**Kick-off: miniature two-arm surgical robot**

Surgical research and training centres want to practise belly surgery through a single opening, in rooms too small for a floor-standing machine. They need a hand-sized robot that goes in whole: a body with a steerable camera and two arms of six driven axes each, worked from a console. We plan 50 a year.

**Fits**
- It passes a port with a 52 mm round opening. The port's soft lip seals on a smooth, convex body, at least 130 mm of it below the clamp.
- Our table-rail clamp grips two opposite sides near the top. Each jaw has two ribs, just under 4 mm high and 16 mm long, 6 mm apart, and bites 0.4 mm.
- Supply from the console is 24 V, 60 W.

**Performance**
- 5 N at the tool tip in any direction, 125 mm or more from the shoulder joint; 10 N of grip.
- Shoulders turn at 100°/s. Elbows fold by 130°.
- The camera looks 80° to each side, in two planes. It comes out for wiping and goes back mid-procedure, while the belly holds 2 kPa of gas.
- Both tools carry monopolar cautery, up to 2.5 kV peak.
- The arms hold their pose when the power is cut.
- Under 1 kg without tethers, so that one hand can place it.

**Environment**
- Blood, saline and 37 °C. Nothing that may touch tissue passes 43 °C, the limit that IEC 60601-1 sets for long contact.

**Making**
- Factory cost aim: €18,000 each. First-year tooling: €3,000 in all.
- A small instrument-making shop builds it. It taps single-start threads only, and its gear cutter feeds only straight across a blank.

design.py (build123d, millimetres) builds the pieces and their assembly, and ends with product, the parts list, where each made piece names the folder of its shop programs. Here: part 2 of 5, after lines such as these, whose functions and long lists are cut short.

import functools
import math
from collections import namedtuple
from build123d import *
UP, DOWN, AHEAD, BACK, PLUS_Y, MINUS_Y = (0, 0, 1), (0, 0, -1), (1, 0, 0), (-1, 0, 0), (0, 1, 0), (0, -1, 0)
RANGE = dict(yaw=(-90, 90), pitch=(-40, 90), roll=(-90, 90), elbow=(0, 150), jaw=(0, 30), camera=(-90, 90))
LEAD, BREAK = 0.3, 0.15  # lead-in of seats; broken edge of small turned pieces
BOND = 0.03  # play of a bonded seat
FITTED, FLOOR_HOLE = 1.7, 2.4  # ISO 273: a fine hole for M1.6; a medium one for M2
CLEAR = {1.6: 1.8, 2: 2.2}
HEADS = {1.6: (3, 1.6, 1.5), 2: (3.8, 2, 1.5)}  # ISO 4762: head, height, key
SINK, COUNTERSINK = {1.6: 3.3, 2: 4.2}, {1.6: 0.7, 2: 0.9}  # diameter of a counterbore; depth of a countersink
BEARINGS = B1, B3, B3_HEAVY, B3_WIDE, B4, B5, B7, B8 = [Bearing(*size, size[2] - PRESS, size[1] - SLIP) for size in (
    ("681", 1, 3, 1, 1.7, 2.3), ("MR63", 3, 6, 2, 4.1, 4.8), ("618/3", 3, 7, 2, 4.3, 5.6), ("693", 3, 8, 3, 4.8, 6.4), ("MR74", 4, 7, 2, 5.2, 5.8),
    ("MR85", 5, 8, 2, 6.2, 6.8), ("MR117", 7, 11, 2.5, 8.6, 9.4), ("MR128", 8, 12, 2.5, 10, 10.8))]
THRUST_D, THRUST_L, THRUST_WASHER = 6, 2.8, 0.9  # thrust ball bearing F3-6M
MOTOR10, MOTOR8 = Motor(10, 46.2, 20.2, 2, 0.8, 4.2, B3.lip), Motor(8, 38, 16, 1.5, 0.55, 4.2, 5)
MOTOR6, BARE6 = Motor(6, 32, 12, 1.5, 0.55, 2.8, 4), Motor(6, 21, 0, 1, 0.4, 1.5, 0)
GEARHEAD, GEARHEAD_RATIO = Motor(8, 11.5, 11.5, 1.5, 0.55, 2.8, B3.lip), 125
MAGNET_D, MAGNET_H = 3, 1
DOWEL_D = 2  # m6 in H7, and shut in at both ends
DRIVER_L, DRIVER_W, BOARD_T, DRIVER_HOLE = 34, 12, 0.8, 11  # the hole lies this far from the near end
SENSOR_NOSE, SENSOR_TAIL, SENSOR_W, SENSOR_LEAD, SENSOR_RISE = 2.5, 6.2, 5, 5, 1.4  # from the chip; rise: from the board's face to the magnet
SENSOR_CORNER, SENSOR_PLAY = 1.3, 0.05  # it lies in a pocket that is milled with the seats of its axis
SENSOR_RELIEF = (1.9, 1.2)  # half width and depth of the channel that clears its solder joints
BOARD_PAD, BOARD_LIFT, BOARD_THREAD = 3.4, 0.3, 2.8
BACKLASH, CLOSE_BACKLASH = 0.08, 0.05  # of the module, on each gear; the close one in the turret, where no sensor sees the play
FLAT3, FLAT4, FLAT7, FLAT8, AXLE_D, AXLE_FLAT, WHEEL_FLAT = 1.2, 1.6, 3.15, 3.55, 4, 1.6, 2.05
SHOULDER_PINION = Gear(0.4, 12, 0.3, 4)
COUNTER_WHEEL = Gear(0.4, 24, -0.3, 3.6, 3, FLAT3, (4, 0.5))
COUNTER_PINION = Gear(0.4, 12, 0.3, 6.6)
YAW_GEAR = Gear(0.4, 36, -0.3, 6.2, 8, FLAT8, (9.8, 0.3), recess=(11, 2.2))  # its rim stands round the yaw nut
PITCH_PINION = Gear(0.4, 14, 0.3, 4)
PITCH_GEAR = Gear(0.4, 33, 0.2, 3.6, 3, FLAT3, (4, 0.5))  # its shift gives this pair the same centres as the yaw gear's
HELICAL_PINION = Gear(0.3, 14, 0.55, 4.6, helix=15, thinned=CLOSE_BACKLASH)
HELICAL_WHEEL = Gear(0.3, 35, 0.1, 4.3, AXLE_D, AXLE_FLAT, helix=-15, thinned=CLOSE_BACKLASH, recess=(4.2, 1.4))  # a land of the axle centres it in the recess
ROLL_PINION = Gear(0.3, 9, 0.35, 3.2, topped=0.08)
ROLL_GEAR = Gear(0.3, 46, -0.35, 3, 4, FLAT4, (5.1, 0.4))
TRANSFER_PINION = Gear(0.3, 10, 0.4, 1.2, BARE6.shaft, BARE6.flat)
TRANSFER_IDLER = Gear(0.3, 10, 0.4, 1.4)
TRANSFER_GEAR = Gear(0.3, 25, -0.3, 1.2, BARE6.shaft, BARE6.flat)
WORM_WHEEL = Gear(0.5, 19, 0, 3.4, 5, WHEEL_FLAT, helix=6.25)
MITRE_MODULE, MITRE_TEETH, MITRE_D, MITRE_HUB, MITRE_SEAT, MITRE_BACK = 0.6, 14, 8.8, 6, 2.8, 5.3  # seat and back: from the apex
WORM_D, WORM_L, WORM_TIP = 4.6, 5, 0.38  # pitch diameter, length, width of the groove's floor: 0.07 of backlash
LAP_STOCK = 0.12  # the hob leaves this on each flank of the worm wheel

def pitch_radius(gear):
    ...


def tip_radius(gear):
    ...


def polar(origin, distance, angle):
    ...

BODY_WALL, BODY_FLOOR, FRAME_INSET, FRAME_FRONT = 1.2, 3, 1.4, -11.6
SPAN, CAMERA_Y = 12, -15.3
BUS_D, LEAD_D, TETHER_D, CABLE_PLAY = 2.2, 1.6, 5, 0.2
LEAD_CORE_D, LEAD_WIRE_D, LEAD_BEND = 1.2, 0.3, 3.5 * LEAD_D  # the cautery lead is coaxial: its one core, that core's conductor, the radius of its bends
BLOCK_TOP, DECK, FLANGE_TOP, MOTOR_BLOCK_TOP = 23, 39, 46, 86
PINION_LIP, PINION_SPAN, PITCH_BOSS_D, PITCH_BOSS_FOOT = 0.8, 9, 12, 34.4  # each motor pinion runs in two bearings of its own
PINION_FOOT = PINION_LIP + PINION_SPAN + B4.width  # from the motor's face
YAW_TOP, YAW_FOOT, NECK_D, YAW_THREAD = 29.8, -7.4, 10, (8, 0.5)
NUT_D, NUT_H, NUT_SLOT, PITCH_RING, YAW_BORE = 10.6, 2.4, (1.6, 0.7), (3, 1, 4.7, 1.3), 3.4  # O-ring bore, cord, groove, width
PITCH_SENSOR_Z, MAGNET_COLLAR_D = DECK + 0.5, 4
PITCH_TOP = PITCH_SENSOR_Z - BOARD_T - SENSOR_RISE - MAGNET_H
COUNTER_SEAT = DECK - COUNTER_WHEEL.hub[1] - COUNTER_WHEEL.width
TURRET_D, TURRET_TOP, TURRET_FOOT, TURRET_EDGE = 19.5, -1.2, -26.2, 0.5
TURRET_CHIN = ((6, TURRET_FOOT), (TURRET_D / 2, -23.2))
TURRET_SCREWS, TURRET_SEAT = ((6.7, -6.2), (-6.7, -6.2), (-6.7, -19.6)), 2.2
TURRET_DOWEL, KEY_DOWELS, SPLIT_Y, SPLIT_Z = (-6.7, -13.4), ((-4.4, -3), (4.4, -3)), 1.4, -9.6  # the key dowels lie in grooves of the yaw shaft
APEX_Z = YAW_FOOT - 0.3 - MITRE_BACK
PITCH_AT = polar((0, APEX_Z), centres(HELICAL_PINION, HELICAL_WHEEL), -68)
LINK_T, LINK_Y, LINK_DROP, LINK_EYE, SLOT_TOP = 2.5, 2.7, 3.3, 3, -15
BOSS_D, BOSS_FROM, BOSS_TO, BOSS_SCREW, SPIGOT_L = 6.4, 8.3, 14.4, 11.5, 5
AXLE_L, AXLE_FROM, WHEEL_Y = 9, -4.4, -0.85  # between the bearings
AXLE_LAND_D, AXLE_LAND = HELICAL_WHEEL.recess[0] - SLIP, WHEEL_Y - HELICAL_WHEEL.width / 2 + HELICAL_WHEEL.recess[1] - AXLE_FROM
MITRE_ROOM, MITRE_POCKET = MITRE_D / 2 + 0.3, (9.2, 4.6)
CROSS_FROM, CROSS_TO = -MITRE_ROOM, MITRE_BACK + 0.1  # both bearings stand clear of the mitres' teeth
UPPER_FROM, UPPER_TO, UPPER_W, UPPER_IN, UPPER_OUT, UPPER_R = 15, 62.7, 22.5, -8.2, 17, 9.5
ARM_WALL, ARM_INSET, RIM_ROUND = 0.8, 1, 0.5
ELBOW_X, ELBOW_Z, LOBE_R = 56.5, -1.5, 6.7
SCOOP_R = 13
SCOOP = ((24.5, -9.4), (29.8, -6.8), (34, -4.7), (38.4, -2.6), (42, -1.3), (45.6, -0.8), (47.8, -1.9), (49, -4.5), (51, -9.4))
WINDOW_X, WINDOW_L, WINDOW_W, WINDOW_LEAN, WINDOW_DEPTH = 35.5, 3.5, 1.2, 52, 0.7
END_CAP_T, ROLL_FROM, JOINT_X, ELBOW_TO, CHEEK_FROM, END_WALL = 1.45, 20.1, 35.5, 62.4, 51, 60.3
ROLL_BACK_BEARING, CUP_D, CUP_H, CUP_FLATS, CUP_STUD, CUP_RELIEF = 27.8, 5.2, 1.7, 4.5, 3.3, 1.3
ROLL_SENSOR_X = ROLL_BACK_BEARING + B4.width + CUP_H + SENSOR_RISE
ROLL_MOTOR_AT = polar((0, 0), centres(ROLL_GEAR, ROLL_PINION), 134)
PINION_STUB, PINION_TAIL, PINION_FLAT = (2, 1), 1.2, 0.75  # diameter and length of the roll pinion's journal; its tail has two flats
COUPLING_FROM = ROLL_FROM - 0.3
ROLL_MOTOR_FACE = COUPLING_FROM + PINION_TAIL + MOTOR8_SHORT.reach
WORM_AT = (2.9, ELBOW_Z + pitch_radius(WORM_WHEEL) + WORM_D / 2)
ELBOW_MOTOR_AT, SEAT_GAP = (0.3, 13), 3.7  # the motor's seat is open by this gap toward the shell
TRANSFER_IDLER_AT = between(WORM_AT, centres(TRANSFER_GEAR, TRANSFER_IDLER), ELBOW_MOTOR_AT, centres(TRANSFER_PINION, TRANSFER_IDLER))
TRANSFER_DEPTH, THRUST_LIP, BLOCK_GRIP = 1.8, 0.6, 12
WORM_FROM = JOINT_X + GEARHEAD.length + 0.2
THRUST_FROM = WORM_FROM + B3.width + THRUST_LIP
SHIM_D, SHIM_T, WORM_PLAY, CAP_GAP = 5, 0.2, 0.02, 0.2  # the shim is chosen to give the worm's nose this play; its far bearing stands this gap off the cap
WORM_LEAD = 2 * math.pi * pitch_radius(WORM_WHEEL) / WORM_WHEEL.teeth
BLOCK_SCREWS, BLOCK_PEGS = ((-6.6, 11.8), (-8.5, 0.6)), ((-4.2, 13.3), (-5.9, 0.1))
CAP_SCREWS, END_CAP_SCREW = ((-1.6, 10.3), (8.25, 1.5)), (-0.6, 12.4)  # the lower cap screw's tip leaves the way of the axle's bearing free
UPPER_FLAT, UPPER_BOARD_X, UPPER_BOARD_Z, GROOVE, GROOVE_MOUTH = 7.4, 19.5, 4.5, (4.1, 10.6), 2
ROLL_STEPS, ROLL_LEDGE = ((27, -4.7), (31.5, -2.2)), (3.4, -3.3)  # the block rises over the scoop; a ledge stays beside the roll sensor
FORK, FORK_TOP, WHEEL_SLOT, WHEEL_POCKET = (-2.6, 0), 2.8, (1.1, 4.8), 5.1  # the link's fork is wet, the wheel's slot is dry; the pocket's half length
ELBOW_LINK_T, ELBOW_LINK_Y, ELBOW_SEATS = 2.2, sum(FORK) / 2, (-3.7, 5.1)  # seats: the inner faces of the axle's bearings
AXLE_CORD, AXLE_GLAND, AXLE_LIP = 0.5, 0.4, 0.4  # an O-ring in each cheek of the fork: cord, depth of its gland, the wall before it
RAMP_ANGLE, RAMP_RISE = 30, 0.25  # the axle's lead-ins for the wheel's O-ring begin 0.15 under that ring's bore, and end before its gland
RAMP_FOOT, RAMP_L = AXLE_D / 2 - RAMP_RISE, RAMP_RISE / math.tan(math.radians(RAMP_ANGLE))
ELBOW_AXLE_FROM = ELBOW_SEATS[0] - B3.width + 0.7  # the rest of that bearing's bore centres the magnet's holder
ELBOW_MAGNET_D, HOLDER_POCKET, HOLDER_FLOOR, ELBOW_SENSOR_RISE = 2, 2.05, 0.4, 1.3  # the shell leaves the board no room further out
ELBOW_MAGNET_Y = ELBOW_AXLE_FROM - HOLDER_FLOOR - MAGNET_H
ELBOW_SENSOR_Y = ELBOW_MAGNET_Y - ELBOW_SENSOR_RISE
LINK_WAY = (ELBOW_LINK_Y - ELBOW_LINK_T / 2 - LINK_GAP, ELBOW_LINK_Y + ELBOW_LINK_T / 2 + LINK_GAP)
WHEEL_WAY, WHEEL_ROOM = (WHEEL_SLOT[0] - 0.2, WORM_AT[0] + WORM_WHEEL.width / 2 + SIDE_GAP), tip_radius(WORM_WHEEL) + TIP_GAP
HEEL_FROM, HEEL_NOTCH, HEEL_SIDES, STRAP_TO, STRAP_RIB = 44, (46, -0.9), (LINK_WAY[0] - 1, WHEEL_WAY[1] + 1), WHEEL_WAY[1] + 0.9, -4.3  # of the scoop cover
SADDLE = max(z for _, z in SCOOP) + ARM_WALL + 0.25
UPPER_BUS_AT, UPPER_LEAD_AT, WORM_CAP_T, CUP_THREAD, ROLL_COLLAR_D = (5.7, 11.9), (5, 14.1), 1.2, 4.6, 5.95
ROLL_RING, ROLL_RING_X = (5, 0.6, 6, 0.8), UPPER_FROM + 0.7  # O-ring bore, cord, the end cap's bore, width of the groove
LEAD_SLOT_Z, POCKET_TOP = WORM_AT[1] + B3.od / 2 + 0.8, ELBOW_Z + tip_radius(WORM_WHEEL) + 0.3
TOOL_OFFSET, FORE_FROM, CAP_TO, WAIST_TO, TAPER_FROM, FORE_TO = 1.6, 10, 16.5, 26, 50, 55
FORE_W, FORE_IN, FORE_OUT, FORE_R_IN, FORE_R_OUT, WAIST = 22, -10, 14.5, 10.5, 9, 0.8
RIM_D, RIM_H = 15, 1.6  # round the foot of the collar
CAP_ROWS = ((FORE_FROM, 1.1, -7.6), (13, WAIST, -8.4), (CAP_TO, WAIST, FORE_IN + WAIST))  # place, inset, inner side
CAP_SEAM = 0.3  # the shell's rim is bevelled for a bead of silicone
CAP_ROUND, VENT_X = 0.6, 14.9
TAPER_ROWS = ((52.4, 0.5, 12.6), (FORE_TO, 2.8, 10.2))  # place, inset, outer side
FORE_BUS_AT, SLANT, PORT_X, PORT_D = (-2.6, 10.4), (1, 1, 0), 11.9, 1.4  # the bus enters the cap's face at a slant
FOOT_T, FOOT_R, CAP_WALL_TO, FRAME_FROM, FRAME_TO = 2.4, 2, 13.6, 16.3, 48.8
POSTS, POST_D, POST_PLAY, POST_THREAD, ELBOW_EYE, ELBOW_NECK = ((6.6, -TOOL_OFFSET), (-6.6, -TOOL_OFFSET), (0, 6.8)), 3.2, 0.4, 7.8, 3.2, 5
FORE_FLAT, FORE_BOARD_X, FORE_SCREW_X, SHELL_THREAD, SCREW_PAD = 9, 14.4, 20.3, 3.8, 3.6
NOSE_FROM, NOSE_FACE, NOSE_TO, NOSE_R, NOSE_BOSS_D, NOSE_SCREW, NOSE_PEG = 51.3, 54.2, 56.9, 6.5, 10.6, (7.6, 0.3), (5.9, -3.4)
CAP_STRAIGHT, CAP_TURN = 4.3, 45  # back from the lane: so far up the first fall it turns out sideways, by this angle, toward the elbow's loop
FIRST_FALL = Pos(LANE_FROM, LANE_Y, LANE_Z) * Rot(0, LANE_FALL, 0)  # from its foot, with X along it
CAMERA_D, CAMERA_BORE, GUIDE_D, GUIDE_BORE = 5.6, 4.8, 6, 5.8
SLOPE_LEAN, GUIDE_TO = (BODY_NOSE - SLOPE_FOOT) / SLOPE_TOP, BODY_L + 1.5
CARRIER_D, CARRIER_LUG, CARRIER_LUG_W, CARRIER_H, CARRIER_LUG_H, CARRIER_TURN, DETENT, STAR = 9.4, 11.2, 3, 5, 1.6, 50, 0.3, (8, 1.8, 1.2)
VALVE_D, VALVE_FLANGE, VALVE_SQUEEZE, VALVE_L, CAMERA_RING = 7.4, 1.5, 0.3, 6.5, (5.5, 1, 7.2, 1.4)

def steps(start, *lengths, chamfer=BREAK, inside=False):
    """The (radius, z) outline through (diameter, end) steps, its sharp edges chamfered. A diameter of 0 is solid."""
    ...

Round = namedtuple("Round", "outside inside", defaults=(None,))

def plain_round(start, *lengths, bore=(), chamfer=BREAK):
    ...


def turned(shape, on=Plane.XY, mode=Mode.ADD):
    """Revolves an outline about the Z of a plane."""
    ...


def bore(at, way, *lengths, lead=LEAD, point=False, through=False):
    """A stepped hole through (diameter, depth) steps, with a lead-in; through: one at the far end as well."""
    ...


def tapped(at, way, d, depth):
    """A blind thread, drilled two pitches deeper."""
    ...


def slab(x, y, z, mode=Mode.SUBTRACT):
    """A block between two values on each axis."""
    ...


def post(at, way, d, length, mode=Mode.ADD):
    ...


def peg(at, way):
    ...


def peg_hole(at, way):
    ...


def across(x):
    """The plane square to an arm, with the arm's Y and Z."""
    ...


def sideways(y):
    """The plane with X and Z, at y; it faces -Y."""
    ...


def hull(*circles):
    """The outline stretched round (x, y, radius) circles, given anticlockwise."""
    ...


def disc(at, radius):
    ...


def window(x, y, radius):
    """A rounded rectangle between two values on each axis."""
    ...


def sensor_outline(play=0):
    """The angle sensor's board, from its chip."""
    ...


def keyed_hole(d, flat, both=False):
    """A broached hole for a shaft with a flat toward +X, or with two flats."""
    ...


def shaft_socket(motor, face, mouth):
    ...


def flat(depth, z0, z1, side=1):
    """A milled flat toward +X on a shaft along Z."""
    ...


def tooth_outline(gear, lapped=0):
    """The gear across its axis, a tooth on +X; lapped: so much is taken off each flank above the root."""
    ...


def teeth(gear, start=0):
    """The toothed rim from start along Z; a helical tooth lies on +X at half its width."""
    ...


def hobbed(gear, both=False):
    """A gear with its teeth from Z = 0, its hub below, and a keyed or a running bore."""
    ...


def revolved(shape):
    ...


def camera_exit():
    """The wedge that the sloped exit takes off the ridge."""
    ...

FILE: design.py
def carrier_lugs(play=0):
    with BuildSketch() as lugs:
        Circle(CARRIER_LUG / 2 + play)
        Rectangle(2 * CARRIER_LUG, CARRIER_LUG_W + 2 * play, mode=Mode.INTERSECT)
    return lugs.sketch


CARRIER = Round(steps(0, (CARRIER_LUG, CARRIER_LUG_H), (CARRIER_D, CARRIER_H)), steps(0, (CAMERA_RING[2], CAMERA_RING[3]), (GUIDE_BORE, CARRIER_H), inside=True))


def make_seal_carrier():
    count, width, depth = STAR
    with BuildPart() as carrier:
        turned(CARRIER)
        extrude(disc((0, 0), CARRIER_LUG) - disc((0, 0), CARRIER_D / 2) - carrier_lugs(), CARRIER_LUG_H, mode=Mode.SUBTRACT)
        with BuildSketch(Plane.XY.offset(CARRIER_H)):  # notches for the tool that locks it
            with PolarLocations(GUIDE_BORE / 2, count):
                Circle(width / 2)
        extrude(amount=-depth, mode=Mode.SUBTRACT)
    return carrier.part

def make_camera_guide():
    """Runs from the valve right down to the slope, and is bonded all round at both ends: the camera's channel is walled off from the drives."""
    with BuildPart() as guide:
        turned(plain_round(0, (GUIDE_D, GUIDE_TO), bore=[(GUIDE_BORE, GUIDE_TO)], chamfer=0))
        extrude(Pos(0, -CAMERA_Y) * camera_exit(), GUIDE_D, both=True, mode=Mode.SUBTRACT)
    return guide.part


# ---------------------------------------------------------------- shoulder drives

PITCH_RING_Z = YAW_FOOT + 2 * B3.width
YAW_SHAFT = plain_round(YAW_FOOT, (B8.bore, TURRET_TOP), (NECK_D, BODY_FLOOR), (B8.journal, YAW_TOP), chamfer=0.2,
                        bore=[(B3.seat, PITCH_RING_Z), (PITCH_RING[2], PITCH_RING_Z + PITCH_RING[3]), (YAW_BORE, YAW_TOP - B3.width - 0.8), (B3.lip, YAW_TOP - B3.width), (B3.seat, YAW_TOP)])
YAW_NUT = plain_round(0, (NUT_D, NUT_H), bore=[(YAW_THREAD[0], NUT_H)])
PITCH_SHAFT = plain_round(APEX_Z + MITRE_BACK - 2.4, (B3.journal, APEX_Z + MITRE_BACK), (4, YAW_FOOT), (B3.journal, PITCH_TOP))
COUNTER_TEETH, PINION_TEETH = BLOCK_TOP + 0.2, PINION_FOOT + 0.3
COUNTERSHAFT = plain_round(BLOCK_TOP - 2 * B3.width, (B3.journal, BLOCK_TOP), (3.6, COUNTER_SEAT), (B3.journal, DECK + B3.width))
PINION_SHAFT = plain_round(0.2, (B3.journal, PINION_LIP + B3.width), (B4.journal, PINION_TEETH + SHOULDER_PINION.width))  # from the motor's face
CROSS_TEETH = WHEEL_Y - HELICAL_PINION.width / 2
CROSS_SHAFT = plain_round(CROSS_FROM - B3_WIDE.width, (B3.journal, CROSS_FROM), (3.6, MITRE_SEAT), (B3.journal, CROSS_TO + B3_WIDE.width))
MAGNET_COLLAR = plain_round(YAW_TOP + PITCH_GEAR.hub[1] + PITCH_GEAR.width, (MAGNET_COLLAR_D, PITCH_TOP + MAGNET_H), bore=[(MAGNET_D + BOND, PITCH_TOP + MAGNET_H)], chamfer=0)
AXLE = plain_round(-B3.width, (B3.journal, 0), (AXLE_LAND_D, AXLE_LAND), (AXLE_D, AXLE_L), (B3.journal, AXLE_L + B3.width))


def make_yaw_shaft():
    with BuildPart() as shaft:
        turned(YAW_SHAFT)
        flat(FLAT8, YAW_FOOT, TURRET_TOP)
        flat(FLAT8, BLOCK_TOP, YAW_TOP)
        for y, z in KEY_DOWELS:  # the turret hangs in these grooves
            bore((NECK_D / 2, y, z), BACK, (DOWEL_D, NECK_D), lead=0)
    return shaft.part


def make_yaw_nut():
    with BuildPart() as nut:
        turned(YAW_NUT)
        slab((-NUT_SLOT[0] / 2, NUT_SLOT[0] / 2), (-NUT_D, NUT_D), (NUT_H - NUT_SLOT[1], NUT_H))  # for a peg spanner
    return nut.part


def make_pitch_shaft():
    with BuildPart() as shaft:
        turned(PITCH_SHAFT)
        flat(FLAT3, APEX_Z, APEX_Z + MITRE_BACK)
        flat(FLAT3, YAW_TOP, PITCH_TOP)
    return shaft.part


def make_magnet_collar():
    """Centres the magnet on the pitch shaft's end."""
    return revolved(MAGNET_COLLAR)


def make_countershaft():
    with BuildPart() as shaft:
        turned(COUNTERSHAFT)
        teeth(COUNTER_PINION, COUNTER_TEETH)
        flat(FLAT3, COUNTER_SEAT, DECK + B3.width)
    return shaft.part


def make_cross_shaft():
    with BuildPart() as shaft:
        turned(CROSS_SHAFT)
        teeth(HELICAL_PINION, CROSS_TEETH)
        flat(FLAT3, MITRE_SEAT, CROSS_TO + B3_WIDE.width)
    return shaft.part


def make_axle():
    """Its ground land centres the helical wheel; its ground flats key wheel and link."""
    with BuildPart() as axle:
        turned(AXLE)
        for side in (-1, 1):
            flat(AXLE_FLAT, AXLE_LAND, AXLE_L, side)
    return axle.part


def motor_pinion(gear):
    with BuildPart() as pinion:
        turned(PINION_SHAFT)
        teeth(gear, PINION_TEETH)
        shaft_socket(MOTOR10, 0, PINION_SHAFT.outside[0][1])
    return pinion.part


def make_shoulder_pinion():
    """Its two bearings take the tooth force; the gearmotor's shaft, in its socket, gives torque only."""
    return motor_pinion(SHOULDER_PINION)


def make_pitch_pinion():
    """Has two teeth more than yaw's, so that pitch keeps its speed while the turret turns."""
    return motor_pinion(PITCH_PINION)


def make_counter_wheel():
    return hobbed(COUNTER_WHEEL)


def make_yaw_gear():
    return hobbed(YAW_GEAR)


def make_pitch_gear():
    return hobbed(PITCH_GEAR)


def make_helical_wheel():
    return hobbed(HELICAL_WHEEL, both=True)


# ---------------------------------------------------------------- turret

TURRET = plain_round(TURRET_FOOT, (TURRET_D, TURRET_TOP), chamfer=TURRET_EDGE)


def turret_half(front):
    """The blank of a half: parted on the yaw axis at the shaft's seat, and beside the link's slot below it."""
    far = TURRET_D if front else -TURRET_D
    (x0, z0), (x1, z1) = TURRET_CHIN
    with BuildSketch(Plane.YZ) as side:
        Polygon((0, 0), (0, SPLIT_Z), (SPLIT_Y, SPLIT_Z), (SPLIT_Y, TURRET_FOOT - 1), (far, TURRET_FOOT - 1), (far, 0), align=None)
    with BuildSketch(Plane.XZ) as chin:
        Polygon((x0, z0), (x1 + 1, z0), (x1 + 1, z1 + (z1 - z0) / (x1 - x0)), align=None)
    with BuildPart() as half:
        turned(TURRET)
        extrude(side.sketch, TURRET_D, both=True, mode=Mode.INTERSECT)
        extrude(chin.sketch, TURRET_D, both=True, mode=Mode.SUBTRACT)
    return half.part


def boss_sweep():
    """Where the link's boss passes under the turret when the arm swings inward."""
    lean, reach = 270 + RANGE["pitch"][0], BOSS_FROM - 0.3
    corner = polar(polar(PITCH_AT, reach, lean), LINK_DROP + BOSS_D / 2 + 0.3, lean - 90)
    with BuildSketch() as sweep:
        Polygon((-TURRET_D, corner[1]), (-TURRET_D, TURRET_FOOT - 2), (polar(PITCH_AT, reach, lean)[0] + 3.6, TURRET_FOOT - 2), (corner[0] + 2.6, corner[1]), align=None)
    return sweep.sketch


def mitre_room():
    return window((-MITRE_ROOM, MITRE_ROOM), (YAW_FOOT + 0.1, APEX_Z + 2.2), 1.3)


@functools.cache
def make_left_turret_front():
    lean, floor = 270 + RANGE["pitch"][0], LINK_Y + LINK_T / 2 + 0.1
    inmost = polar(polar(PITCH_AT, BOSS_FROM, lean), LINK_DROP, lean - 90)
    with BuildSketch() as slot:
        add(hull((*PITCH_AT, LINK_EYE + 0.3), (*inmost, LINK_EYE), (TURRET_D, TURRET_FOOT - 2, LINK_EYE), (TURRET_D, SLOT_TOP - LINK_EYE, LINK_EYE)))
    with BuildPart() as half:
        add(turret_half(True))
        extrude(Plane((0, 0, TURRET_TOP), x_dir=PLUS_Y, z_dir=UP) * keyed_hole(B8.bore, FLAT8), YAW_FOOT - TURRET_TOP, mode=Mode.SUBTRACT)
        extrude(sideways(0) * mitre_room(), -MITRE_ROOM, mode=Mode.SUBTRACT)
        extrude(sideways(0) * slot.sketch, -floor, dir=MINUS_Y, mode=Mode.SUBTRACT)
        extrude(sideways(0) * boss_sweep(), -(LINK_Y + BOSS_D / 2 + 0.2), dir=MINUS_Y, mode=Mode.SUBTRACT)
        mitre_d, mouth = MITRE_POCKET
        extrude(sideways(0) * hull((0, APEX_Z, mitre_d / 2), (*PITCH_AT, B3_HEAVY.od / 2 + 0.3)), -mouth, dir=MINUS_Y, mode=Mode.SUBTRACT)
        for (x, z), y, size in (((0, APEX_Z), CROSS_TO, B3_WIDE), (PITCH_AT, AXLE_FROM + AXLE_L, B3_HEAVY)):
            seat = y + size.width - mouth
            bore((x, mouth, z), PLUS_Y, (size.seat, seat), (size.lip, seat + 0.2), lead=0.1)
        bore((TURRET_DOWEL[0], SPLIT_Y, TURRET_DOWEL[1]), PLUS_Y, (DOWEL_D, 3), lead=0.2, point=True)
        for x, z in KEY_DOWELS:
            bore((x, 0, z), PLUS_Y, (DOWEL_D, 3.6), lead=0, point=True)
        for x, z in TURRET_SCREWS:
            seat = TURRET_SEAT + (SPLIT_Y if z < SPLIT_Z else 0)
            bore((x, TURRET_D, z), MINUS_Y, (SINK[1.6], TURRET_D - seat), (CLEAR[1.6], TURRET_D), lead=0)
    return half.part


@functools.cache
def make_left_turret_back():
    floor = WHEEL_Y - HELICAL_PINION.width / 2 - 0.1
    with BuildSketch() as gears:
        add(disc(PITCH_AT, tip_radius(HELICAL_WHEEL) + 0.15))
        add(disc((0, APEX_Z), B3_WIDE.od / 2 + 0.2))
        add(window((PITCH_AT[0] - 4.3, PITCH_AT[0] + 4.3), (PITCH_AT[1], TURRET_FOOT - 4), 1))
    with BuildPart() as half:
        add(turret_half(False))
        bore((0, 0, TURRET_TOP), DOWN, (B8.bore + BOND, TURRET_TOP - YAW_FOOT), lead=0)
        extrude(sideways(SPLIT_Y) * mitre_room(), SPLIT_Y + MITRE_ROOM, mode=Mode.SUBTRACT)
        extrude(sideways(SPLIT_Y) * gears.sketch, SPLIT_Y - floor, dir=MINUS_Y, mode=Mode.SUBTRACT)
        extrude(sideways(SPLIT_Y) * boss_sweep(), SPLIT_Y - LINK_Y + BOSS_D / 2 + 0.2, dir=MINUS_Y, mode=Mode.SUBTRACT)
        for (x, z), y, size in (((0, APEX_Z), CROSS_FROM, B3_WIDE), (PITCH_AT, AXLE_FROM, B3_HEAVY)):
            seat = floor - y + size.width
            bore((x, floor, z), MINUS_Y, (size.seat, seat), (size.lip, seat + 0.2), lead=0.1)
        for x, z in KEY_DOWELS:
            bore((x, 0, z), MINUS_Y, (DOWEL_D + BOND, 3.6), lead=0, point=True)
        bore((TURRET_DOWEL[0], SPLIT_Y, TURRET_DOWEL[1]), MINUS_Y, (DOWEL_D + BOND, 3.6), lead=0.2, point=True)
        for x, z in TURRET_SCREWS:
            tapped((x, SPLIT_Y if z < SPLIT_Z else 0, z), MINUS_Y, 1.6, 4.5)
    return half.part


def make_right_turret_front():
    return mirror(make_left_turret_front(), Plane.XZ)


def make_right_turret_back():
    return mirror(make_left_turret_back(), Plane.XZ)


def drilled_shoulder_link():
    """From the pitch axis along X; the roll axis lies below it, in line with the yaw axis when the arm hangs."""
    with BuildPart() as link:
        extrude(sideways(LINK_T / 2) * hull((0, 0, LINK_EYE), (BOSS_FROM, -LINK_DROP, 2.7)), LINK_T, dir=MINUS_Y)
        turned(Round([(BOSS_D / 2, BOSS_FROM), (BOSS_D / 2, BOSS_TO - LEAD), (BOSS_D / 2 - LEAD, BOSS_TO)]), Plane((0, 0, -LINK_DROP), z_dir=AHEAD))
        extrude(sideways(LINK_T) * keyed_hole(AXLE_D, AXLE_FLAT, True), 2 * LINK_T, mode=Mode.SUBTRACT)
        bore((BOSS_TO, 0, -LINK_DROP), BACK, (2 * FLAT4, SPIGOT_L + 0.6), lead=0.6)
        for side in (-1, 1):  # countersunk from both sides, so that it serves both arms
            turned(Round([(1.7, 0), (CLEAR[1.6] / 2, 1.7 - CLEAR[1.6] / 2), (CLEAR[1.6] / 2, BOSS_D / 2)]), Plane((BOSS_SCREW, side * BOSS_D / 2, -LINK_DROP), z_dir=(0, -side, 0)), Mode.SUBTRACT)
    return link.part


def make_shoulder_link():
    """The flat in its socket takes the roll torque; the screw only keeps the arm on."""
    with BuildPart() as link:
        add(drilled_shoulder_link())
        extrude(Plane((BOSS_TO, 0, -LINK_DROP), x_dir=DOWN, z_dir=AHEAD) * keyed_hole(B4.bore, FLAT4), -SPIGOT_L - 0.1, mode=Mode.SUBTRACT)
    return link.part


# ---------------------------------------------------------------- upper arm

def upper_section(x, inset=0):
    return across(x) * window((inset - UPPER_W / 2, UPPER_W / 2 - inset), (UPPER_IN + inset, UPPER_OUT - inset), UPPER_R - inset)


def scoop(grow=0):
    """The hollow that the forearm folds into."""
    line = Edge.make_spline([(x, 0, z) for x, z in SCOOP])
    rims = []
    for k in range(17):
        way = line.tangent_at(k / 16)
        top = line.position_at(k / 16) + Vector(-way.Z, 0, way.X) * grow
        rims.append(Wire.make_circle(SCOOP_R + grow, Plane(top - Vector(0, 0, SCOOP_R + grow), x_dir=DOWN, z_dir=AHEAD)))
    return Solid.make_loft(rims)


def lobe_corner(radius):
    """What rounding about the elbow axis takes off the inner corner."""
    with BuildSketch() as corner:
        with Locations((ELBOW_X, ELBOW_Z)):
            Rectangle(20, 20, align=(Align.MIN, Align.MAX))
            Circle(radius, mode=Mode.SUBTRACT)
    return Plane.XZ * corner.sketch


def saddle(x, play=0):
    """The hollow under the elbow block, in which the scoop cover lies."""
    return across(x) * disc((0, SADDLE - SCOOP_R - 1), SCOOP_R + 1 - play)


def make_upper_shell():
    """Slides over the wired arm from the shoulder; beads of silicone seal it all round to the scoop cover, the end cap, and the elbow block's cheek, lobe and end wall."""
    lean = math.radians(WINDOW_LEAN)
    slot = Plane((WINDOW_X, UPPER_W / 2 - UPPER_R, UPPER_OUT - UPPER_R), x_dir=AHEAD, z_dir=(0, math.sin(lean), math.cos(lean))).offset(UPPER_R - WINDOW_DEPTH)
    outline = lambda more: slot * window((-WINDOW_L / 2 - more, WINDOW_L / 2 + more), (-WINDOW_W / 2 - more, WINDOW_W / 2 + more), 0.5 + more)
    with BuildPart() as shell:
        extrude(upper_section(UPPER_FROM) - upper_section(UPPER_FROM, ARM_WALL), UPPER_TO - UPPER_FROM)
        fillet(shell.faces().sort_by(Axis.X)[0].outer_wire().edges(), RIM_ROUND)
        add(scoop(), mode=Mode.SUBTRACT)
        extrude(lobe_corner(LOBE_R - 0.1), UPPER_W, both=True, mode=Mode.SUBTRACT)
        slab((HEEL_NOTCH[0], UPPER_TO), (LINK_WAY[0], STRAP_TO + 0.1), (UPPER_IN, ELBOW_Z))  # for the link and the cover's strap
        extrude(outline(ARM_WALL), -ARM_WALL)  # the window is blind
        extrude(outline(0), 1, mode=Mode.SUBTRACT)
    return shell.part


def make_scoop_cover():
    """Bedded in silicone before the shell goes on. Its heel shuts the fork from behind, and its strap runs round the worm wheel's slot to the worm cap"""
    end = CHEEK_FROM - 0.05
    with BuildPart() as block:
        extrude(upper_section(end, ARM_INSET - 0.05), ELBOW_TO - end)
        extrude(lobe_corner(ELBOW_TO - ELBOW_X - 0.05), UPPER_W, both=True, mode=Mode.SUBTRACT)
        for x, top in (((end, ELBOW_X), STRAP_RIB), ((ELBOW_X, ELBOW_TO), ELBOW_Z)):  # the strap's rib stands in the slot
            slab(x, (WHEEL_SLOT[0] + 0.15, WHEEL_SLOT[1] - 0.15), (UPPER_IN, top))
    with BuildPart() as strap:
        extrude(upper_section(HEEL_FROM), ELBOW_X + LOBE_R - HEEL_FROM)
        post((ELBOW_X, LINK_WAY[1], ELBOW_Z), PLUS_Y, 2 * (WHEEL_ROOM + ARM_WALL), STRAP_TO - LINK_WAY[1])  # keeps its wall under the wheel
        slab((HEEL_FROM, ELBOW_X + LOBE_R), (LINK_WAY[1], STRAP_TO), (UPPER_IN, ELBOW_Z), Mode.INTERSECT)
        extrude(lobe_corner(LOBE_R), UPPER_W, both=True, mode=Mode.SUBTRACT)
        add(block.part, mode=Mode.SUBTRACT)
    heel = saddle(HEEL_FROM, 0.05) & upper_section(HEEL_FROM, ARM_WALL + 0.05) & across(HEEL_FROM) * window(HEEL_SIDES, (-20, 20), 1)
    with BuildPart() as cover:
        extrude(upper_section(UPPER_FROM, ARM_WALL + 0.05), end - UPPER_FROM)
        add(scoop(ARM_WALL), mode=Mode.INTERSECT)
        extrude(heel, end - HEEL_FROM, dir=AHEAD)
        add(strap.part)
        add(scoop(), mode=Mode.SUBTRACT)
        slab((UPPER_FROM, ROLL_STEPS[0][0] + 0.2), (-UPPER_W, UPPER_W), (UPPER_IN, 0))
        slab((HEEL_NOTCH[0], CHEEK_FROM), LINK_WAY, (UPPER_IN, HEEL_NOTCH[1]))  # the link folds into this notch
        post((ELBOW_X, WHEEL_WAY[0], ELBOW_Z), PLUS_Y, 2 * WHEEL_ROOM, WHEEL_WAY[1] - WHEEL_WAY[0], Mode.SUBTRACT)
    return cover.part


def make_upper_end_cap():
    stub_d, stub = PINION_STUB
    with BuildPart() as cap:
        extrude(upper_section(UPPER_FROM, ARM_WALL + 0.1), END_CAP_T)
        post((UPPER_FROM, *END_CAP_SCREW), AHEAD, 5, ROLL_FROM - UPPER_FROM)
        bore((UPPER_FROM, *END_CAP_SCREW), AHEAD, (SINK[1.6], HEADS[1.6][1]), (FITTED, ROLL_FROM - UPPER_FROM), lead=0)
        bore((UPPER_FROM + END_CAP_T, 0, 0), BACK, (ROLL_RING[2], END_CAP_T), lead=0.2)
        bore((UPPER_FROM + END_CAP_T, *ROLL_MOTOR_AT), BACK, (stub_d + 0.05, stub - 0.05), lead=0)
        extrude(across(UPPER_FROM) * cable_eye(), END_CAP_T, mode=Mode.SUBTRACT)
    return cap.part


def cable_eye():
    """Both cables are bedded in silicone here."""
    return hull((*UPPER_BUS_AT, BUS_D / 2 + 0.3), (UPPER_LEAD_AT[0] + 0.6, UPPER_LEAD_AT[1] + 1, LEAD_D / 2 + 0.8), (UPPER_BUS_AT[0] - 2.2, UPPER_BUS_AT[1] + 0.4, BUS_D / 2 + 0.3))


def upper_frame_section(x):
    """The shell's room, less the board's flat and the cable groove."""
    with BuildSketch() as reliefs:
        add(window((UPPER_FLAT, 30), (-20, 30), 1))
        add(window((GROOVE[0], 30), (GROOVE[1], 30), 1.6))
    return upper_section(x, ARM_INSET) - across(x) * reliefs.sketch

def make_roll_block():
    length = JOINT_X - ROLL_FROM
    board_screw = (UPPER_BOARD_X + DRIVER_HOLE, UPPER_FLAT, UPPER_BOARD_Z)
    with BuildSketch(across(JOINT_X)) as gears:
        for at, gear, room in ((WORM_AT, TRANSFER_GEAR, 0.2), (TRANSFER_IDLER_AT, TRANSFER_IDLER, 0.3), (ELBOW_MOTOR_AT, TRANSFER_PINION, 0.3)):
            add(disc(at, tip_radius(gear) + room))
    with BuildPart() as block:
        extrude(upper_frame_section(ROLL_FROM), length)
        for x, z in (ROLL_STEPS[0], (ROLL_STEPS[1][0], ROLL_LEDGE[1])):
            slab((x, JOINT_X), (-UPPER_W, UPPER_W), (UPPER_IN, z))
        extrude(across(JOINT_X) * window((-UPPER_W, ROLL_LEDGE[0]), (-20, ROLL_STEPS[1][1]), 1.3), ROLL_STEPS[1][0] - JOINT_X, mode=Mode.SUBTRACT)
        extrude(gears.sketch, -TRANSFER_DEPTH, mode=Mode.SUBTRACT)
        extrude(across(JOINT_X) * (sensor_outline(SENSOR_PLAY) + disc((0, 0), B4.od / 2 + 0.3)), ROLL_SENSOR_X - JOINT_X, mode=Mode.SUBTRACT)
        slab((ROLL_SENSOR_X - SENSOR_RELIEF[1], JOINT_X), (0, UPPER_W), (-SENSOR_RELIEF[0], SENSOR_RELIEF[0]))
        bore((ROLL_FROM, 0, 0), AHEAD, (B4.seat, B4.width), (B4.lip, length), lead=0.2)
        bore((ROLL_SENSOR_X, 0, 0), BACK, (B4.seat, ROLL_SENSOR_X - ROLL_BACK_BEARING), lead=0.2)
        bore((JOINT_X, *ROLL_MOTOR_AT), BACK, (MOTOR8.d, JOINT_X - ROLL_MOTOR_FACE), (B4.lip, length), lead=0.2)
        bore((ROLL_FROM, *ROLL_MOTOR_AT), AHEAD, (B4.seat, B4.width), lead=0.2)
        bore((JOINT_X - TRANSFER_DEPTH, *TRANSFER_IDLER_AT), BACK, (B1.seat, 2 * B1.width), (B1.lip, 2 * B1.width + 0.3), lead=0.1)
        for at in BLOCK_PEGS:
            peg_hole((JOINT_X, *at), BACK)
        for at in BLOCK_SCREWS:
            bore((ROLL_FROM, *at), AHEAD, (SINK[1.6], length - BLOCK_GRIP), (FITTED, length), lead=0)
        y, z = BLOCK_SCREWS[1]
        slab((ROLL_FROM, JOINT_X - BLOCK_GRIP), (y, -UPPER_W), (z - SINK[1.6] / 2, z + SINK[1.6] / 2))  # this screw passes beside the roll gear
        tapped((ROLL_FROM, *END_CAP_SCREW), AHEAD, 1.6, 3.6)
        post(board_screw, PLUS_Y, BOARD_PAD, BOARD_LIFT)
        tapped((board_screw[0], UPPER_FLAT + BOARD_LIFT, board_screw[2]), MINUS_Y, 1.6, BOARD_THREAD)
    return block.part


def make_elbow_block():
    """The link swings in a fork of its own, whose cheeks seal on the axle; worm, wheel and bearings lie dry behind them."""
    motor_end, trough, lead_x = JOINT_X + BARE6.length, MOTOR8.d / 2 + 0.05, ELBOW_X - SENSOR_TAIL - 3.5
    (near, far), gland = ELBOW_SEATS, 2 * AXLE_GLAND
    with BuildSketch(across(JOINT_X)) as roll_motor:  # the roll motor's tail lies in this trough
        add(hull((*ROLL_MOTOR_AT, trough), (ROLL_MOTOR_AT[0] - 10, ROLL_MOTOR_AT[1], trough)))
    with BuildPart() as block:
        extrude(upper_frame_section(JOINT_X), END_WALL - JOINT_X)
        extrude(upper_section(END_WALL, ARM_INSET) - across(END_WALL) * window((GROOVE_MOUTH, 30), (GROOVE[1], 30), 1.6), ELBOW_TO - END_WALL)  # shuts the board's bay; the cables are potted in its notch
        extrude(saddle(JOINT_X), CHEEK_FROM - JOINT_X, mode=Mode.SUBTRACT)
        extrude(roll_motor.sketch, END_WALL - JOINT_X, mode=Mode.SUBTRACT)
        post((END_WALL, *ROLL_MOTOR_AT), AHEAD, 2 * trough, ROLL_MOTOR_FACE + MOTOR8.length + 0.15 - END_WALL, mode=Mode.SUBTRACT)
        extrude(lobe_corner(ELBOW_TO - ELBOW_X - 0.1), UPPER_W, both=True, mode=Mode.SUBTRACT)
        slab((motor_end, END_WALL), (-UPPER_W, UPPER_W), (LEAD_SLOT_Z, UPPER_OUT))  # the motor leads cross here
        bore((JOINT_X, *WORM_AT), AHEAD, (GEARHEAD.d, GEARHEAD.length), (B3.seat, WORM_FROM + B3.width - JOINT_X), (B3.lip, THRUST_FROM - JOINT_X), lead=0.15)
        bore((ELBOW_TO, *WORM_AT), BACK, (B3.seat, ELBOW_TO - THRUST_FROM), lead=0.2)
        bore((JOINT_X, *ELBOW_MOTOR_AT), AHEAD, (BARE6.d, BARE6.length), lead=0.15)
        slab((JOINT_X, motor_end), (ELBOW_MOTOR_AT[0] - SEAT_GAP / 2, ELBOW_MOTOR_AT[0] + SEAT_GAP / 2), (ELBOW_MOTOR_AT[1], UPPER_OUT))
        extrude(across(CHEEK_FROM) * window(FORK, (-20, FORK_TOP), 1.28), ELBOW_TO - CHEEK_FROM, mode=Mode.SUBTRACT)
        extrude(Plane.XY.offset(UPPER_IN) * window((CHEEK_FROM - 0.8, 70), WHEEL_SLOT, 1.3), ELBOW_Z + ELBOW_EYE + 0.3 - UPPER_IN, mode=Mode.SUBTRACT)
        extrude(Plane.XY * window((ELBOW_X - WHEEL_POCKET, ELBOW_X + WHEEL_POCKET), WHEEL_SLOT, 1.3), POCKET_TOP, mode=Mode.SUBTRACT)
        # the elbow sensor's pocket ends short of the end wall; its lead leaves by a channel and a notch to the trough
        extrude(Plane((ELBOW_X, ELBOW_SENSOR_Y, ELBOW_Z), x_dir=BACK, z_dir=MINUS_Y) * sensor_outline(SENSOR_PLAY), UPPER_W, mode=Mode.SUBTRACT)
        channel = window((lead_x, ELBOW_X), (ELBOW_Z - SENSOR_RELIEF[0], ELBOW_Z + SENSOR_RELIEF[0]), 1.3) + window((lead_x, lead_x + 2.7), (ELBOW_Z - 2, ROLL_MOTOR_AT[1] - 1.5), 1.3)
        extrude(sideways(ELBOW_SENSOR_Y + SENSOR_RELIEF[1]) * channel, UPPER_W, dir=MINUS_Y, mode=Mode.SUBTRACT)
        extrude(sideways(ELBOW_SENSOR_Y - BOARD_T) * window((lead_x, END_WALL - 0.5), (-10, ROLL_MOTOR_AT[1]), 1.3), UPPER_W, dir=MINUS_Y, mode=Mode.SUBTRACT)
        start = -UPPER_W / 2
        bore((ELBOW_X, start, ELBOW_Z), PLUS_Y, (B3.seat, near - start), (B3.lip, near + 0.1 - start), (B3.bore + gland, FORK[0] - AXLE_LIP - start), (B3.bore + 0.1, FORK[0] - start), lead=0)
        bore((ELBOW_X, UPPER_FLAT, ELBOW_Z), MINUS_Y, (B3_HEAVY.seat, UPPER_FLAT - far), (B3_HEAVY.lip, UPPER_FLAT - WHEEL_SLOT[1]),
             (AXLE_D + gland, UPPER_FLAT - FORK[1] - AXLE_LIP), (AXLE_D + 0.1, UPPER_FLAT - FORK[1]), lead=0.1)
        for at in BLOCK_SCREWS:
            tapped((JOINT_X, *at), AHEAD, 1.6, 4.8)
        for at in BLOCK_PEGS:
            peg((JOINT_X, *at), BACK)
        for at in CAP_SCREWS:
            bore((ELBOW_TO, *at), BACK, (1.6, ELBOW_TO - END_WALL), lead=0)
    return block.part


def make_worm_cap():
    """Bedded in silicone, it shuts the worm's bore and the wheel's slot, and takes the outward thrust on the worm's nose."""
    corner, foot = 1, ELBOW_Z + 0.05
    with BuildSketch() as outline:
        add(hull((*CAP_SCREWS[0], 2), (*WORM_AT, 3.7)))
        add(hull((FORK[1] + 0.1 + corner, foot + corner, corner), *[(CAP_SCREWS[1][0] - 0.1, z, 2) for z in (foot + 2, CAP_SCREWS[1][1])],
                 (WORM_AT[0] + 1.5, WORM_AT[1], 3.5), (FORK[1] + 0.1 + corner, WORM_AT[1], corner)))
        fillet(outline.vertices().sort_by_distance((FORK[1], FORK_TOP, 0))[0], 0.5)
    with BuildPart() as cap:
        extrude(across(ELBOW_TO) * outline.sketch, WORM_CAP_T, dir=AHEAD)
        for at in CAP_SCREWS:
            bore((ELBOW_TO + WORM_CAP_T, *at), BACK, (CLEAR[1.6], WORM_CAP_T), lead=COUNTERSINK[1.6])
    return cap.part


ROLL_GEAR_X = ROLL_FROM - ROLL_GEAR.hub[1] - ROLL_GEAR.width
ROLL_END = ROLL_BACK_BEARING + B4.width - 0.1
ROLL_SHAFT = plain_round(BOSS_TO - SPIGOT_L, (B4.journal, BOSS_TO), (ROLL_COLLAR_D, ROLL_RING_X - ROLL_RING[3] / 2), (ROLL_RING[0], ROLL_RING_X + ROLL_RING[3] / 2),
                         (ROLL_COLLAR_D, ROLL_GEAR_X), (B4.journal, ROLL_END), chamfer=0.1)
ROLL_TEETH = COUPLING_FROM - ROLL_PINION.width
ROLL_PINION_SHAFT = plain_round(ROLL_TEETH - PINION_STUB[1], (PINION_STUB[0], COUPLING_FROM + PINION_TAIL), chamfer=0.1)
COUPLING = plain_round(COUPLING_FROM, (B4.journal, ROLL_MOTOR_FACE - 0.2))
LINK_SEAT = (FORK[0] + 0.05, ELBOW_LINK_Y + ELBOW_LINK_T / 2)  # the link butts on the ends of its flats
WHEEL_SEAT = (WORM_AT[0] - WORM_WHEEL.width / 2, WORM_AT[0] + WORM_WHEEL.width / 2)
AXLE_STEPS = steps(ELBOW_AXLE_FROM, (B3.journal, LINK_SEAT[0]), (AXLE_D, WHEEL_SEAT[0]), (WORM_WHEEL.bore, WHEEL_SEAT[1]), (AXLE_D, ELBOW_SEATS[1]), (B3.journal, ELBOW_SEATS[1] + B3.width), chamfer=0.1)
AXLE_NOSE = [(RAMP_FOOT, LINK_SEAT[0]), (AXLE_D / 2, LINK_SEAT[0] + RAMP_L)]
ELBOW_AXLE = Round(AXLE_STEPS[:3] + AXLE_NOSE + AXLE_STEPS[5:])
MAGNET_HOLDER = Round(steps(ELBOW_MAGNET_Y, (B3.journal, ELBOW_AXLE_FROM), chamfer=0.1),
                      steps(ELBOW_MAGNET_Y, (HOLDER_POCKET, ELBOW_MAGNET_Y + MAGNET_H), (0, ELBOW_AXLE_FROM), chamfer=0, inside=True))
IDLER_SHAFT = plain_round(0, (B1.ring, TRANSFER_DEPTH - 0.1), (B1.journal, TRANSFER_DEPTH - 0.1 + 2 * B1.width), chamfer=0)
MAGNET_CUP = Round(steps(-CUP_STUD - 0.6, (2, -CUP_RELIEF), (1.5, 0), (CUP_D, CUP_H)), [(0, -CUP_STUD - 0.6), (0, CUP_H - MAGNET_H), (1.55, CUP_H - MAGNET_H), (1.55, CUP_H)])
WORM_ROOT, WORM_TOP = WORM_D - 2.5 * WORM_WHEEL.module, WORM_D + 2 * WORM_WHEEL.module
GEARHEAD_FACE, WORM_SHOULDER, WORM_NOSE = JOINT_X + GEARHEAD.length - ELBOW_X, 4, 1.2
WORM_SHIM, WORM_BEARING, WORM_END = THRUST_FROM + THRUST_L - ELBOW_X, ELBOW_TO - CAP_GAP - B3.width - ELBOW_X, ELBOW_TO - WORM_PLAY - ELBOW_X
WORM = Round(steps(WORM_FROM - ELBOW_X, (B3.journal, WORM_SHIM + SHIM_T), (WORM_SHOULDER, -WORM_L / 2), (WORM_TOP, WORM_L / 2),
                   (WORM_ROOT, WORM_BEARING), (B3.journal, WORM_END))[:-2] + [(B3.journal / 2, WORM_END - 0.3), (WORM_NOSE / 2, WORM_END)])


def make_roll_shaft():
    with BuildPart() as shaft:
        turned(ROLL_SHAFT)
        flat(FLAT4, BOSS_TO - SPIGOT_L, BOSS_TO)
        flat(FLAT4, ROLL_GEAR_X, ROLL_END)
        bore((0, B4.bore / 2, BOSS_SCREW), MINUS_Y, (1.6, B4.bore), lead=0)
        tapped((0, 0, ROLL_END), DOWN, 2, CUP_THREAD)
    return shaft.part


def make_magnet_cup():
    """Screws into the roll shaft, preloads its bearings and carries the magnet."""
    with BuildPart() as cup:
        turned(MAGNET_CUP)
        for side in (-1, 1):
            flat(CUP_FLATS / 2, 0, CUP_H, side)
    return cup.part


def make_worm():
    """Single start, right-handed; the groove lies on +X at its middle."""
    inner, outer = WORM_ROOT / 2 + 0.02, WORM_TOP / 2 + 0.05
    wide = WORM_TIP / 2 + (outer - inner) * math.tan(math.radians(20))
    groove = Face(Wire.make_polygon([(inner, 0, -WORM_TIP / 2), (outer, 0, -wide), (outer, 0, wide), (inner, 0, WORM_TIP / 2)]))
    turn = Solid.sweep(groove, Edge.make_helix(WORM_LEAD, WORM_LEAD, inner), is_frenet=True)
    with BuildPart() as worm:
        turned(WORM)
        for k in range(-3, 3):
            add(Pos(0, 0, k * WORM_LEAD) * turn, mode=Mode.SUBTRACT)
        shaft_socket(GEARHEAD, GEARHEAD_FACE, WORM_FROM - ELBOW_X)
    return worm.part


def make_roll_gear():
    return hobbed(ROLL_GEAR)


def make_roll_pinion():
    """Cut on its own shaft: its stub runs in the end cap, and its tail is keyed into the coupling."""
    with BuildPart() as pinion:
        turned(ROLL_PINION_SHAFT)
        teeth(ROLL_PINION, ROLL_TEETH)
        for side in (-1, 1):
            flat(PINION_FLAT, COUPLING_FROM, COUPLING_FROM + PINION_TAIL, side)
    return pinion.part


def make_roll_coupling():
    """Runs in a ball bearing, which takes the tooth force; the gearmotor's shaft gives torque only."""
    with BuildPart() as coupling:
        turned(COUPLING)
        extrude(Plane.XY.offset(COUPLING_FROM) * keyed_hole(MOTOR8.shaft, MOTOR8.flat), ROLL_MOTOR_FACE - COUPLING_FROM, mode=Mode.SUBTRACT)
        extrude(Plane.XY.offset(COUPLING_FROM) * keyed_hole(PINION_STUB[0], PINION_FLAT, True), PINION_TAIL, mode=Mode.SUBTRACT)
    return coupling.part


def make_elbow_axle():
    """Goes in from the wheel's side. Its ground lands run in the fork's two O-rings; its shoulder and the ends of the link's flats have lead-ins for the one that they pass."""
    end = LINK_SEAT[1]
    with BuildPart() as axle:
        turned(ELBOW_AXLE)
        for side in (-1, 1):
            flat(AXLE_FLAT, *LINK_SEAT, side)
            flat(WHEEL_FLAT, *WHEEL_SEAT, side)
            ramp = Face(Wire.make_polygon([(side * r, 0, z) for r, z in ((RAMP_FOOT, end), (AXLE_D / 2 + RAMP_RISE, end + 2 * RAMP_L), (AXLE_D / 2 + RAMP_RISE, end))]))
            extrude(ramp, AXLE_D, both=True, mode=Mode.SUBTRACT)
    return axle.part


def make_magnet_holder():
    """Non-magnetic. It keeps the elbow's magnet 0.5 from the bearing's ring and 0.4 from the axle: the chip, which needs 40 to 100 mT, gets 60."""
    return revolved(MAGNET_HOLDER)


def make_transfer_gear():
    return hobbed(TRANSFER_GEAR)


def make_transfer_pinion():
    return hobbed(TRANSFER_PINION)


def make_transfer_idler():
    """Cut on its own shaft, which runs in two ball bearings."""
    with BuildPart() as idler:
        teeth(TRANSFER_IDLER)
        turned(IDLER_SHAFT)
    return idler.part


def make_worm_wheel():
    """Hobbed full, then lapped with a copy of its worm: the flanks are hollow, and two teeth bear along a line, with 740 MPa at the rated torque."""
    gear, slope = WORM_WHEEL._replace(thinned=BACKLASH - 2 * LAP_STOCK / WORM_WHEEL.module), math.tan(math.radians(20))
    half, twist = gear.width / 2, math.degrees(math.tan(math.radians(gear.helix)) / pitch_radius(gear))
    throat = math.sqrt(WORM_D ** 2 / 4 - (WORM_D / 2 - LAP_STOCK / slope) ** 2)  # half the width that the worm reaches
    lapped = lambda y: max(0, LAP_STOCK - slope * (WORM_D / 2 - math.sqrt(WORM_D ** 2 / 4 - y ** 2)))
    with BuildPart() as wheel:
        loft([Plane.XY.offset(half + y) * Rot(0, 0, twist * y) * tooth_outline(gear, lapped(y))
              for y in (-half, -throat, -throat / 2, 0, throat / 2, throat, half)], ruled=True)
        extrude(keyed_hole(gear.bore, gear.flat, True), gear.width, mode=Mode.SUBTRACT)
    return wheel.part


# ---------------------------------------------------------------- forearm

def fore_section(x, inset=0, inner=None, outer=None):
    """Rounder on the inside of the elbow than on the outside."""
    half, r_in, r_out = FORE_W / 2 - inset, FORE_R_IN - inset, FORE_R_OUT - inset
    low, high = (inner or FORE_IN + inset) + r_in, (outer or FORE_OUT - inset) - r_out
    return across(x) * hull((half - r_in, low, r_in), (half - r_out, high, r_out), (r_out - half, high, r_out), (r_in - half, low, r_in))


def link_foot(play=0):
    return hull(*[(y, z, FOOT_R + play) for y, z in (POSTS[0], POSTS[2], POSTS[1])], (0, -TOOL_OFFSET - 1, 2.6 + play))


def make_elbow_link():
    with BuildPart() as link:
        extrude(sideways(ELBOW_LINK_Y + ELBOW_LINK_T / 2) * hull((0, -TOOL_OFFSET, ELBOW_EYE), (FORE_FROM, -TOOL_OFFSET, ELBOW_NECK / 2)), ELBOW_LINK_T, dir=MINUS_Y)
        slab((FORE_FROM, CAP_TO), (-5, 5), (-10, 10))
        extrude(across(FORE_FROM) * link_foot(), FOOT_T, dir=AHEAD)
        extrude(sideways(FORK[1]) * Pos(0, -TOOL_OFFSET) * keyed_hole(AXLE_D, AXLE_FLAT, True), FORK[1] - FORK[0], mode=Mode.SUBTRACT)
        for at in POSTS:
            bore((FORE_FROM, *at), AHEAD, (SINK[1.6], HEADS[1.6][1]), (CLEAR[1.6], FOOT_T), lead=0)
    return link.part


def slanted(at, x):
    """Where a cable that enters the cap's face at that place has come to at x."""
    return x, at[0] + x - FORE_FROM, at[1]


def cap_turn(angle):
    """A place on the cautery lead's turn in the cap, in the plane of its first fall."""
    return polar((-CAP_STRAIGHT, -LEAD_BEND), LEAD_BEND, 90 + angle)


def lead_groove(*corners):
    """Seen from the side; it bends as the cautery lead does."""
    with BuildSketch() as groove:
        with BuildLine():
            FilletPolyline(*corners, radius=LEAD_BEND)
            offset(amount=(LEAD_D + CABLE_PLAY) / 2)
        make_face()
    return groove.sketch

def make_forearm_cap():
    with BuildLine(FIRST_FALL) as way:
        Line((0, 0), cap_turn(0))
        ThreePointArc(cap_turn(0), cap_turn(CAP_TURN / 2), cap_turn(CAP_TURN))
    with BuildPart() as cap:
        loft([fore_section(x, inset, inner) for x, inset, inner in CAP_ROWS], ruled=True)
        fillet(cap.faces().sort_by(Axis.X)[0].edges(), CAP_ROUND)
        extrude(fore_section(CAP_WALL_TO, WAIST + ARM_WALL, -7.5), CAP_TO - CAP_WALL_TO, dir=AHEAD, mode=Mode.SUBTRACT)
        extrude(fore_section(FRAME_FROM - 0.2, WAIST + ARM_WALL), 1, dir=AHEAD, mode=Mode.SUBTRACT)
        extrude(across(FORE_FROM) * link_foot(0.1), FOOT_T, dir=AHEAD, mode=Mode.SUBTRACT)
        for at in POSTS:
            bore((FORE_FROM, *at), AHEAD, (POST_D + POST_PLAY, CAP_WALL_TO - FORE_FROM), lead=0)
        bore(slanted(FORE_BUS_AT, FORE_FROM - 1), SLANT, (BUS_D + CABLE_PLAY, 7.6), lead=0)
        sweep(FIRST_FALL * (across(0) * disc((0, 0), (LEAD_D + CABLE_PLAY) / 2)), way.wire(), mode=Mode.SUBTRACT)  # the cautery lead is bedded in silicone here
        bore((PORT_X, 0, FORE_OUT), DOWN, (PORT_D, FORE_OUT - FORE_BUS_AT[1]), lead=0)  # the bus is potted through this port
        post((VENT_X, 0, FORE_OUT - WAIST - ARM_WALL / 2), DOWN, PORT_D + ARM_WALL, ARM_WALL)
        bore((VENT_X, 0, FORE_OUT - WAIST), DOWN, (PORT_D, ARM_WALL / 2), lead=0)  # its vent, drawn as it is once plugged
    return cap.part


def make_forearm_shell():
    """Slides off forward once the tool is out; a bead of silicone closes its seams at the cap and at the nose."""
    inset, ((bend, _, bend_out), (_, tip, tip_out)) = WAIST + ARM_WALL, TAPER_ROWS
    with BuildPart() as shell:
        loft([fore_section(CAP_TO, WAIST + CAP_SEAM), fore_section(CAP_TO + CAP_SEAM, WAIST)], ruled=True)
        extrude(fore_section(CAP_TO + CAP_SEAM, WAIST), WAIST_TO - CAP_TO - CAP_SEAM, dir=AHEAD)
        loft([fore_section(WAIST_TO, WAIST), fore_section(WAIST_TO + 0.6)], ruled=True)
        extrude(fore_section(WAIST_TO + 0.6), TAPER_FROM - WAIST_TO - 0.6, dir=AHEAD)
        loft([fore_section(TAPER_FROM), *[fore_section(x, less, outer=outer) for x, less, outer in TAPER_ROWS]], ruled=True)
        extrude(fore_section(CAP_TO, inset), TAPER_FROM - CAP_TO, dir=AHEAD, mode=Mode.SUBTRACT)
        loft([fore_section(TAPER_FROM, inset), fore_section(bend, inset, outer=bend_out - 1), fore_section(NOSE_FACE, tip + 0.4, outer=tip_out - 0.4)], ruled=True, mode=Mode.SUBTRACT)
        post((NOSE_FACE, 0, 0), AHEAD, RIM_D, FORE_TO + RIM_H - NOSE_FACE)
        bore((FORE_TO + RIM_H, 0, 0), BACK, (RIM_D - 2 * ARM_WALL, RIM_H), (NOSE_BOSS_D + 0.4, FORE_TO + RIM_H - NOSE_FACE), lead=0)
        post((FORE_SCREW_X, 0, FORE_IN + WAIST + ARM_INSET), DOWN, SCREW_PAD, ARM_WALL / 2)
        bore((FORE_SCREW_X, 0, FORE_IN + WAIST), UP, (CLEAR[1.6], ARM_INSET), lead=COUNTERSINK[1.6])
    return shell.part
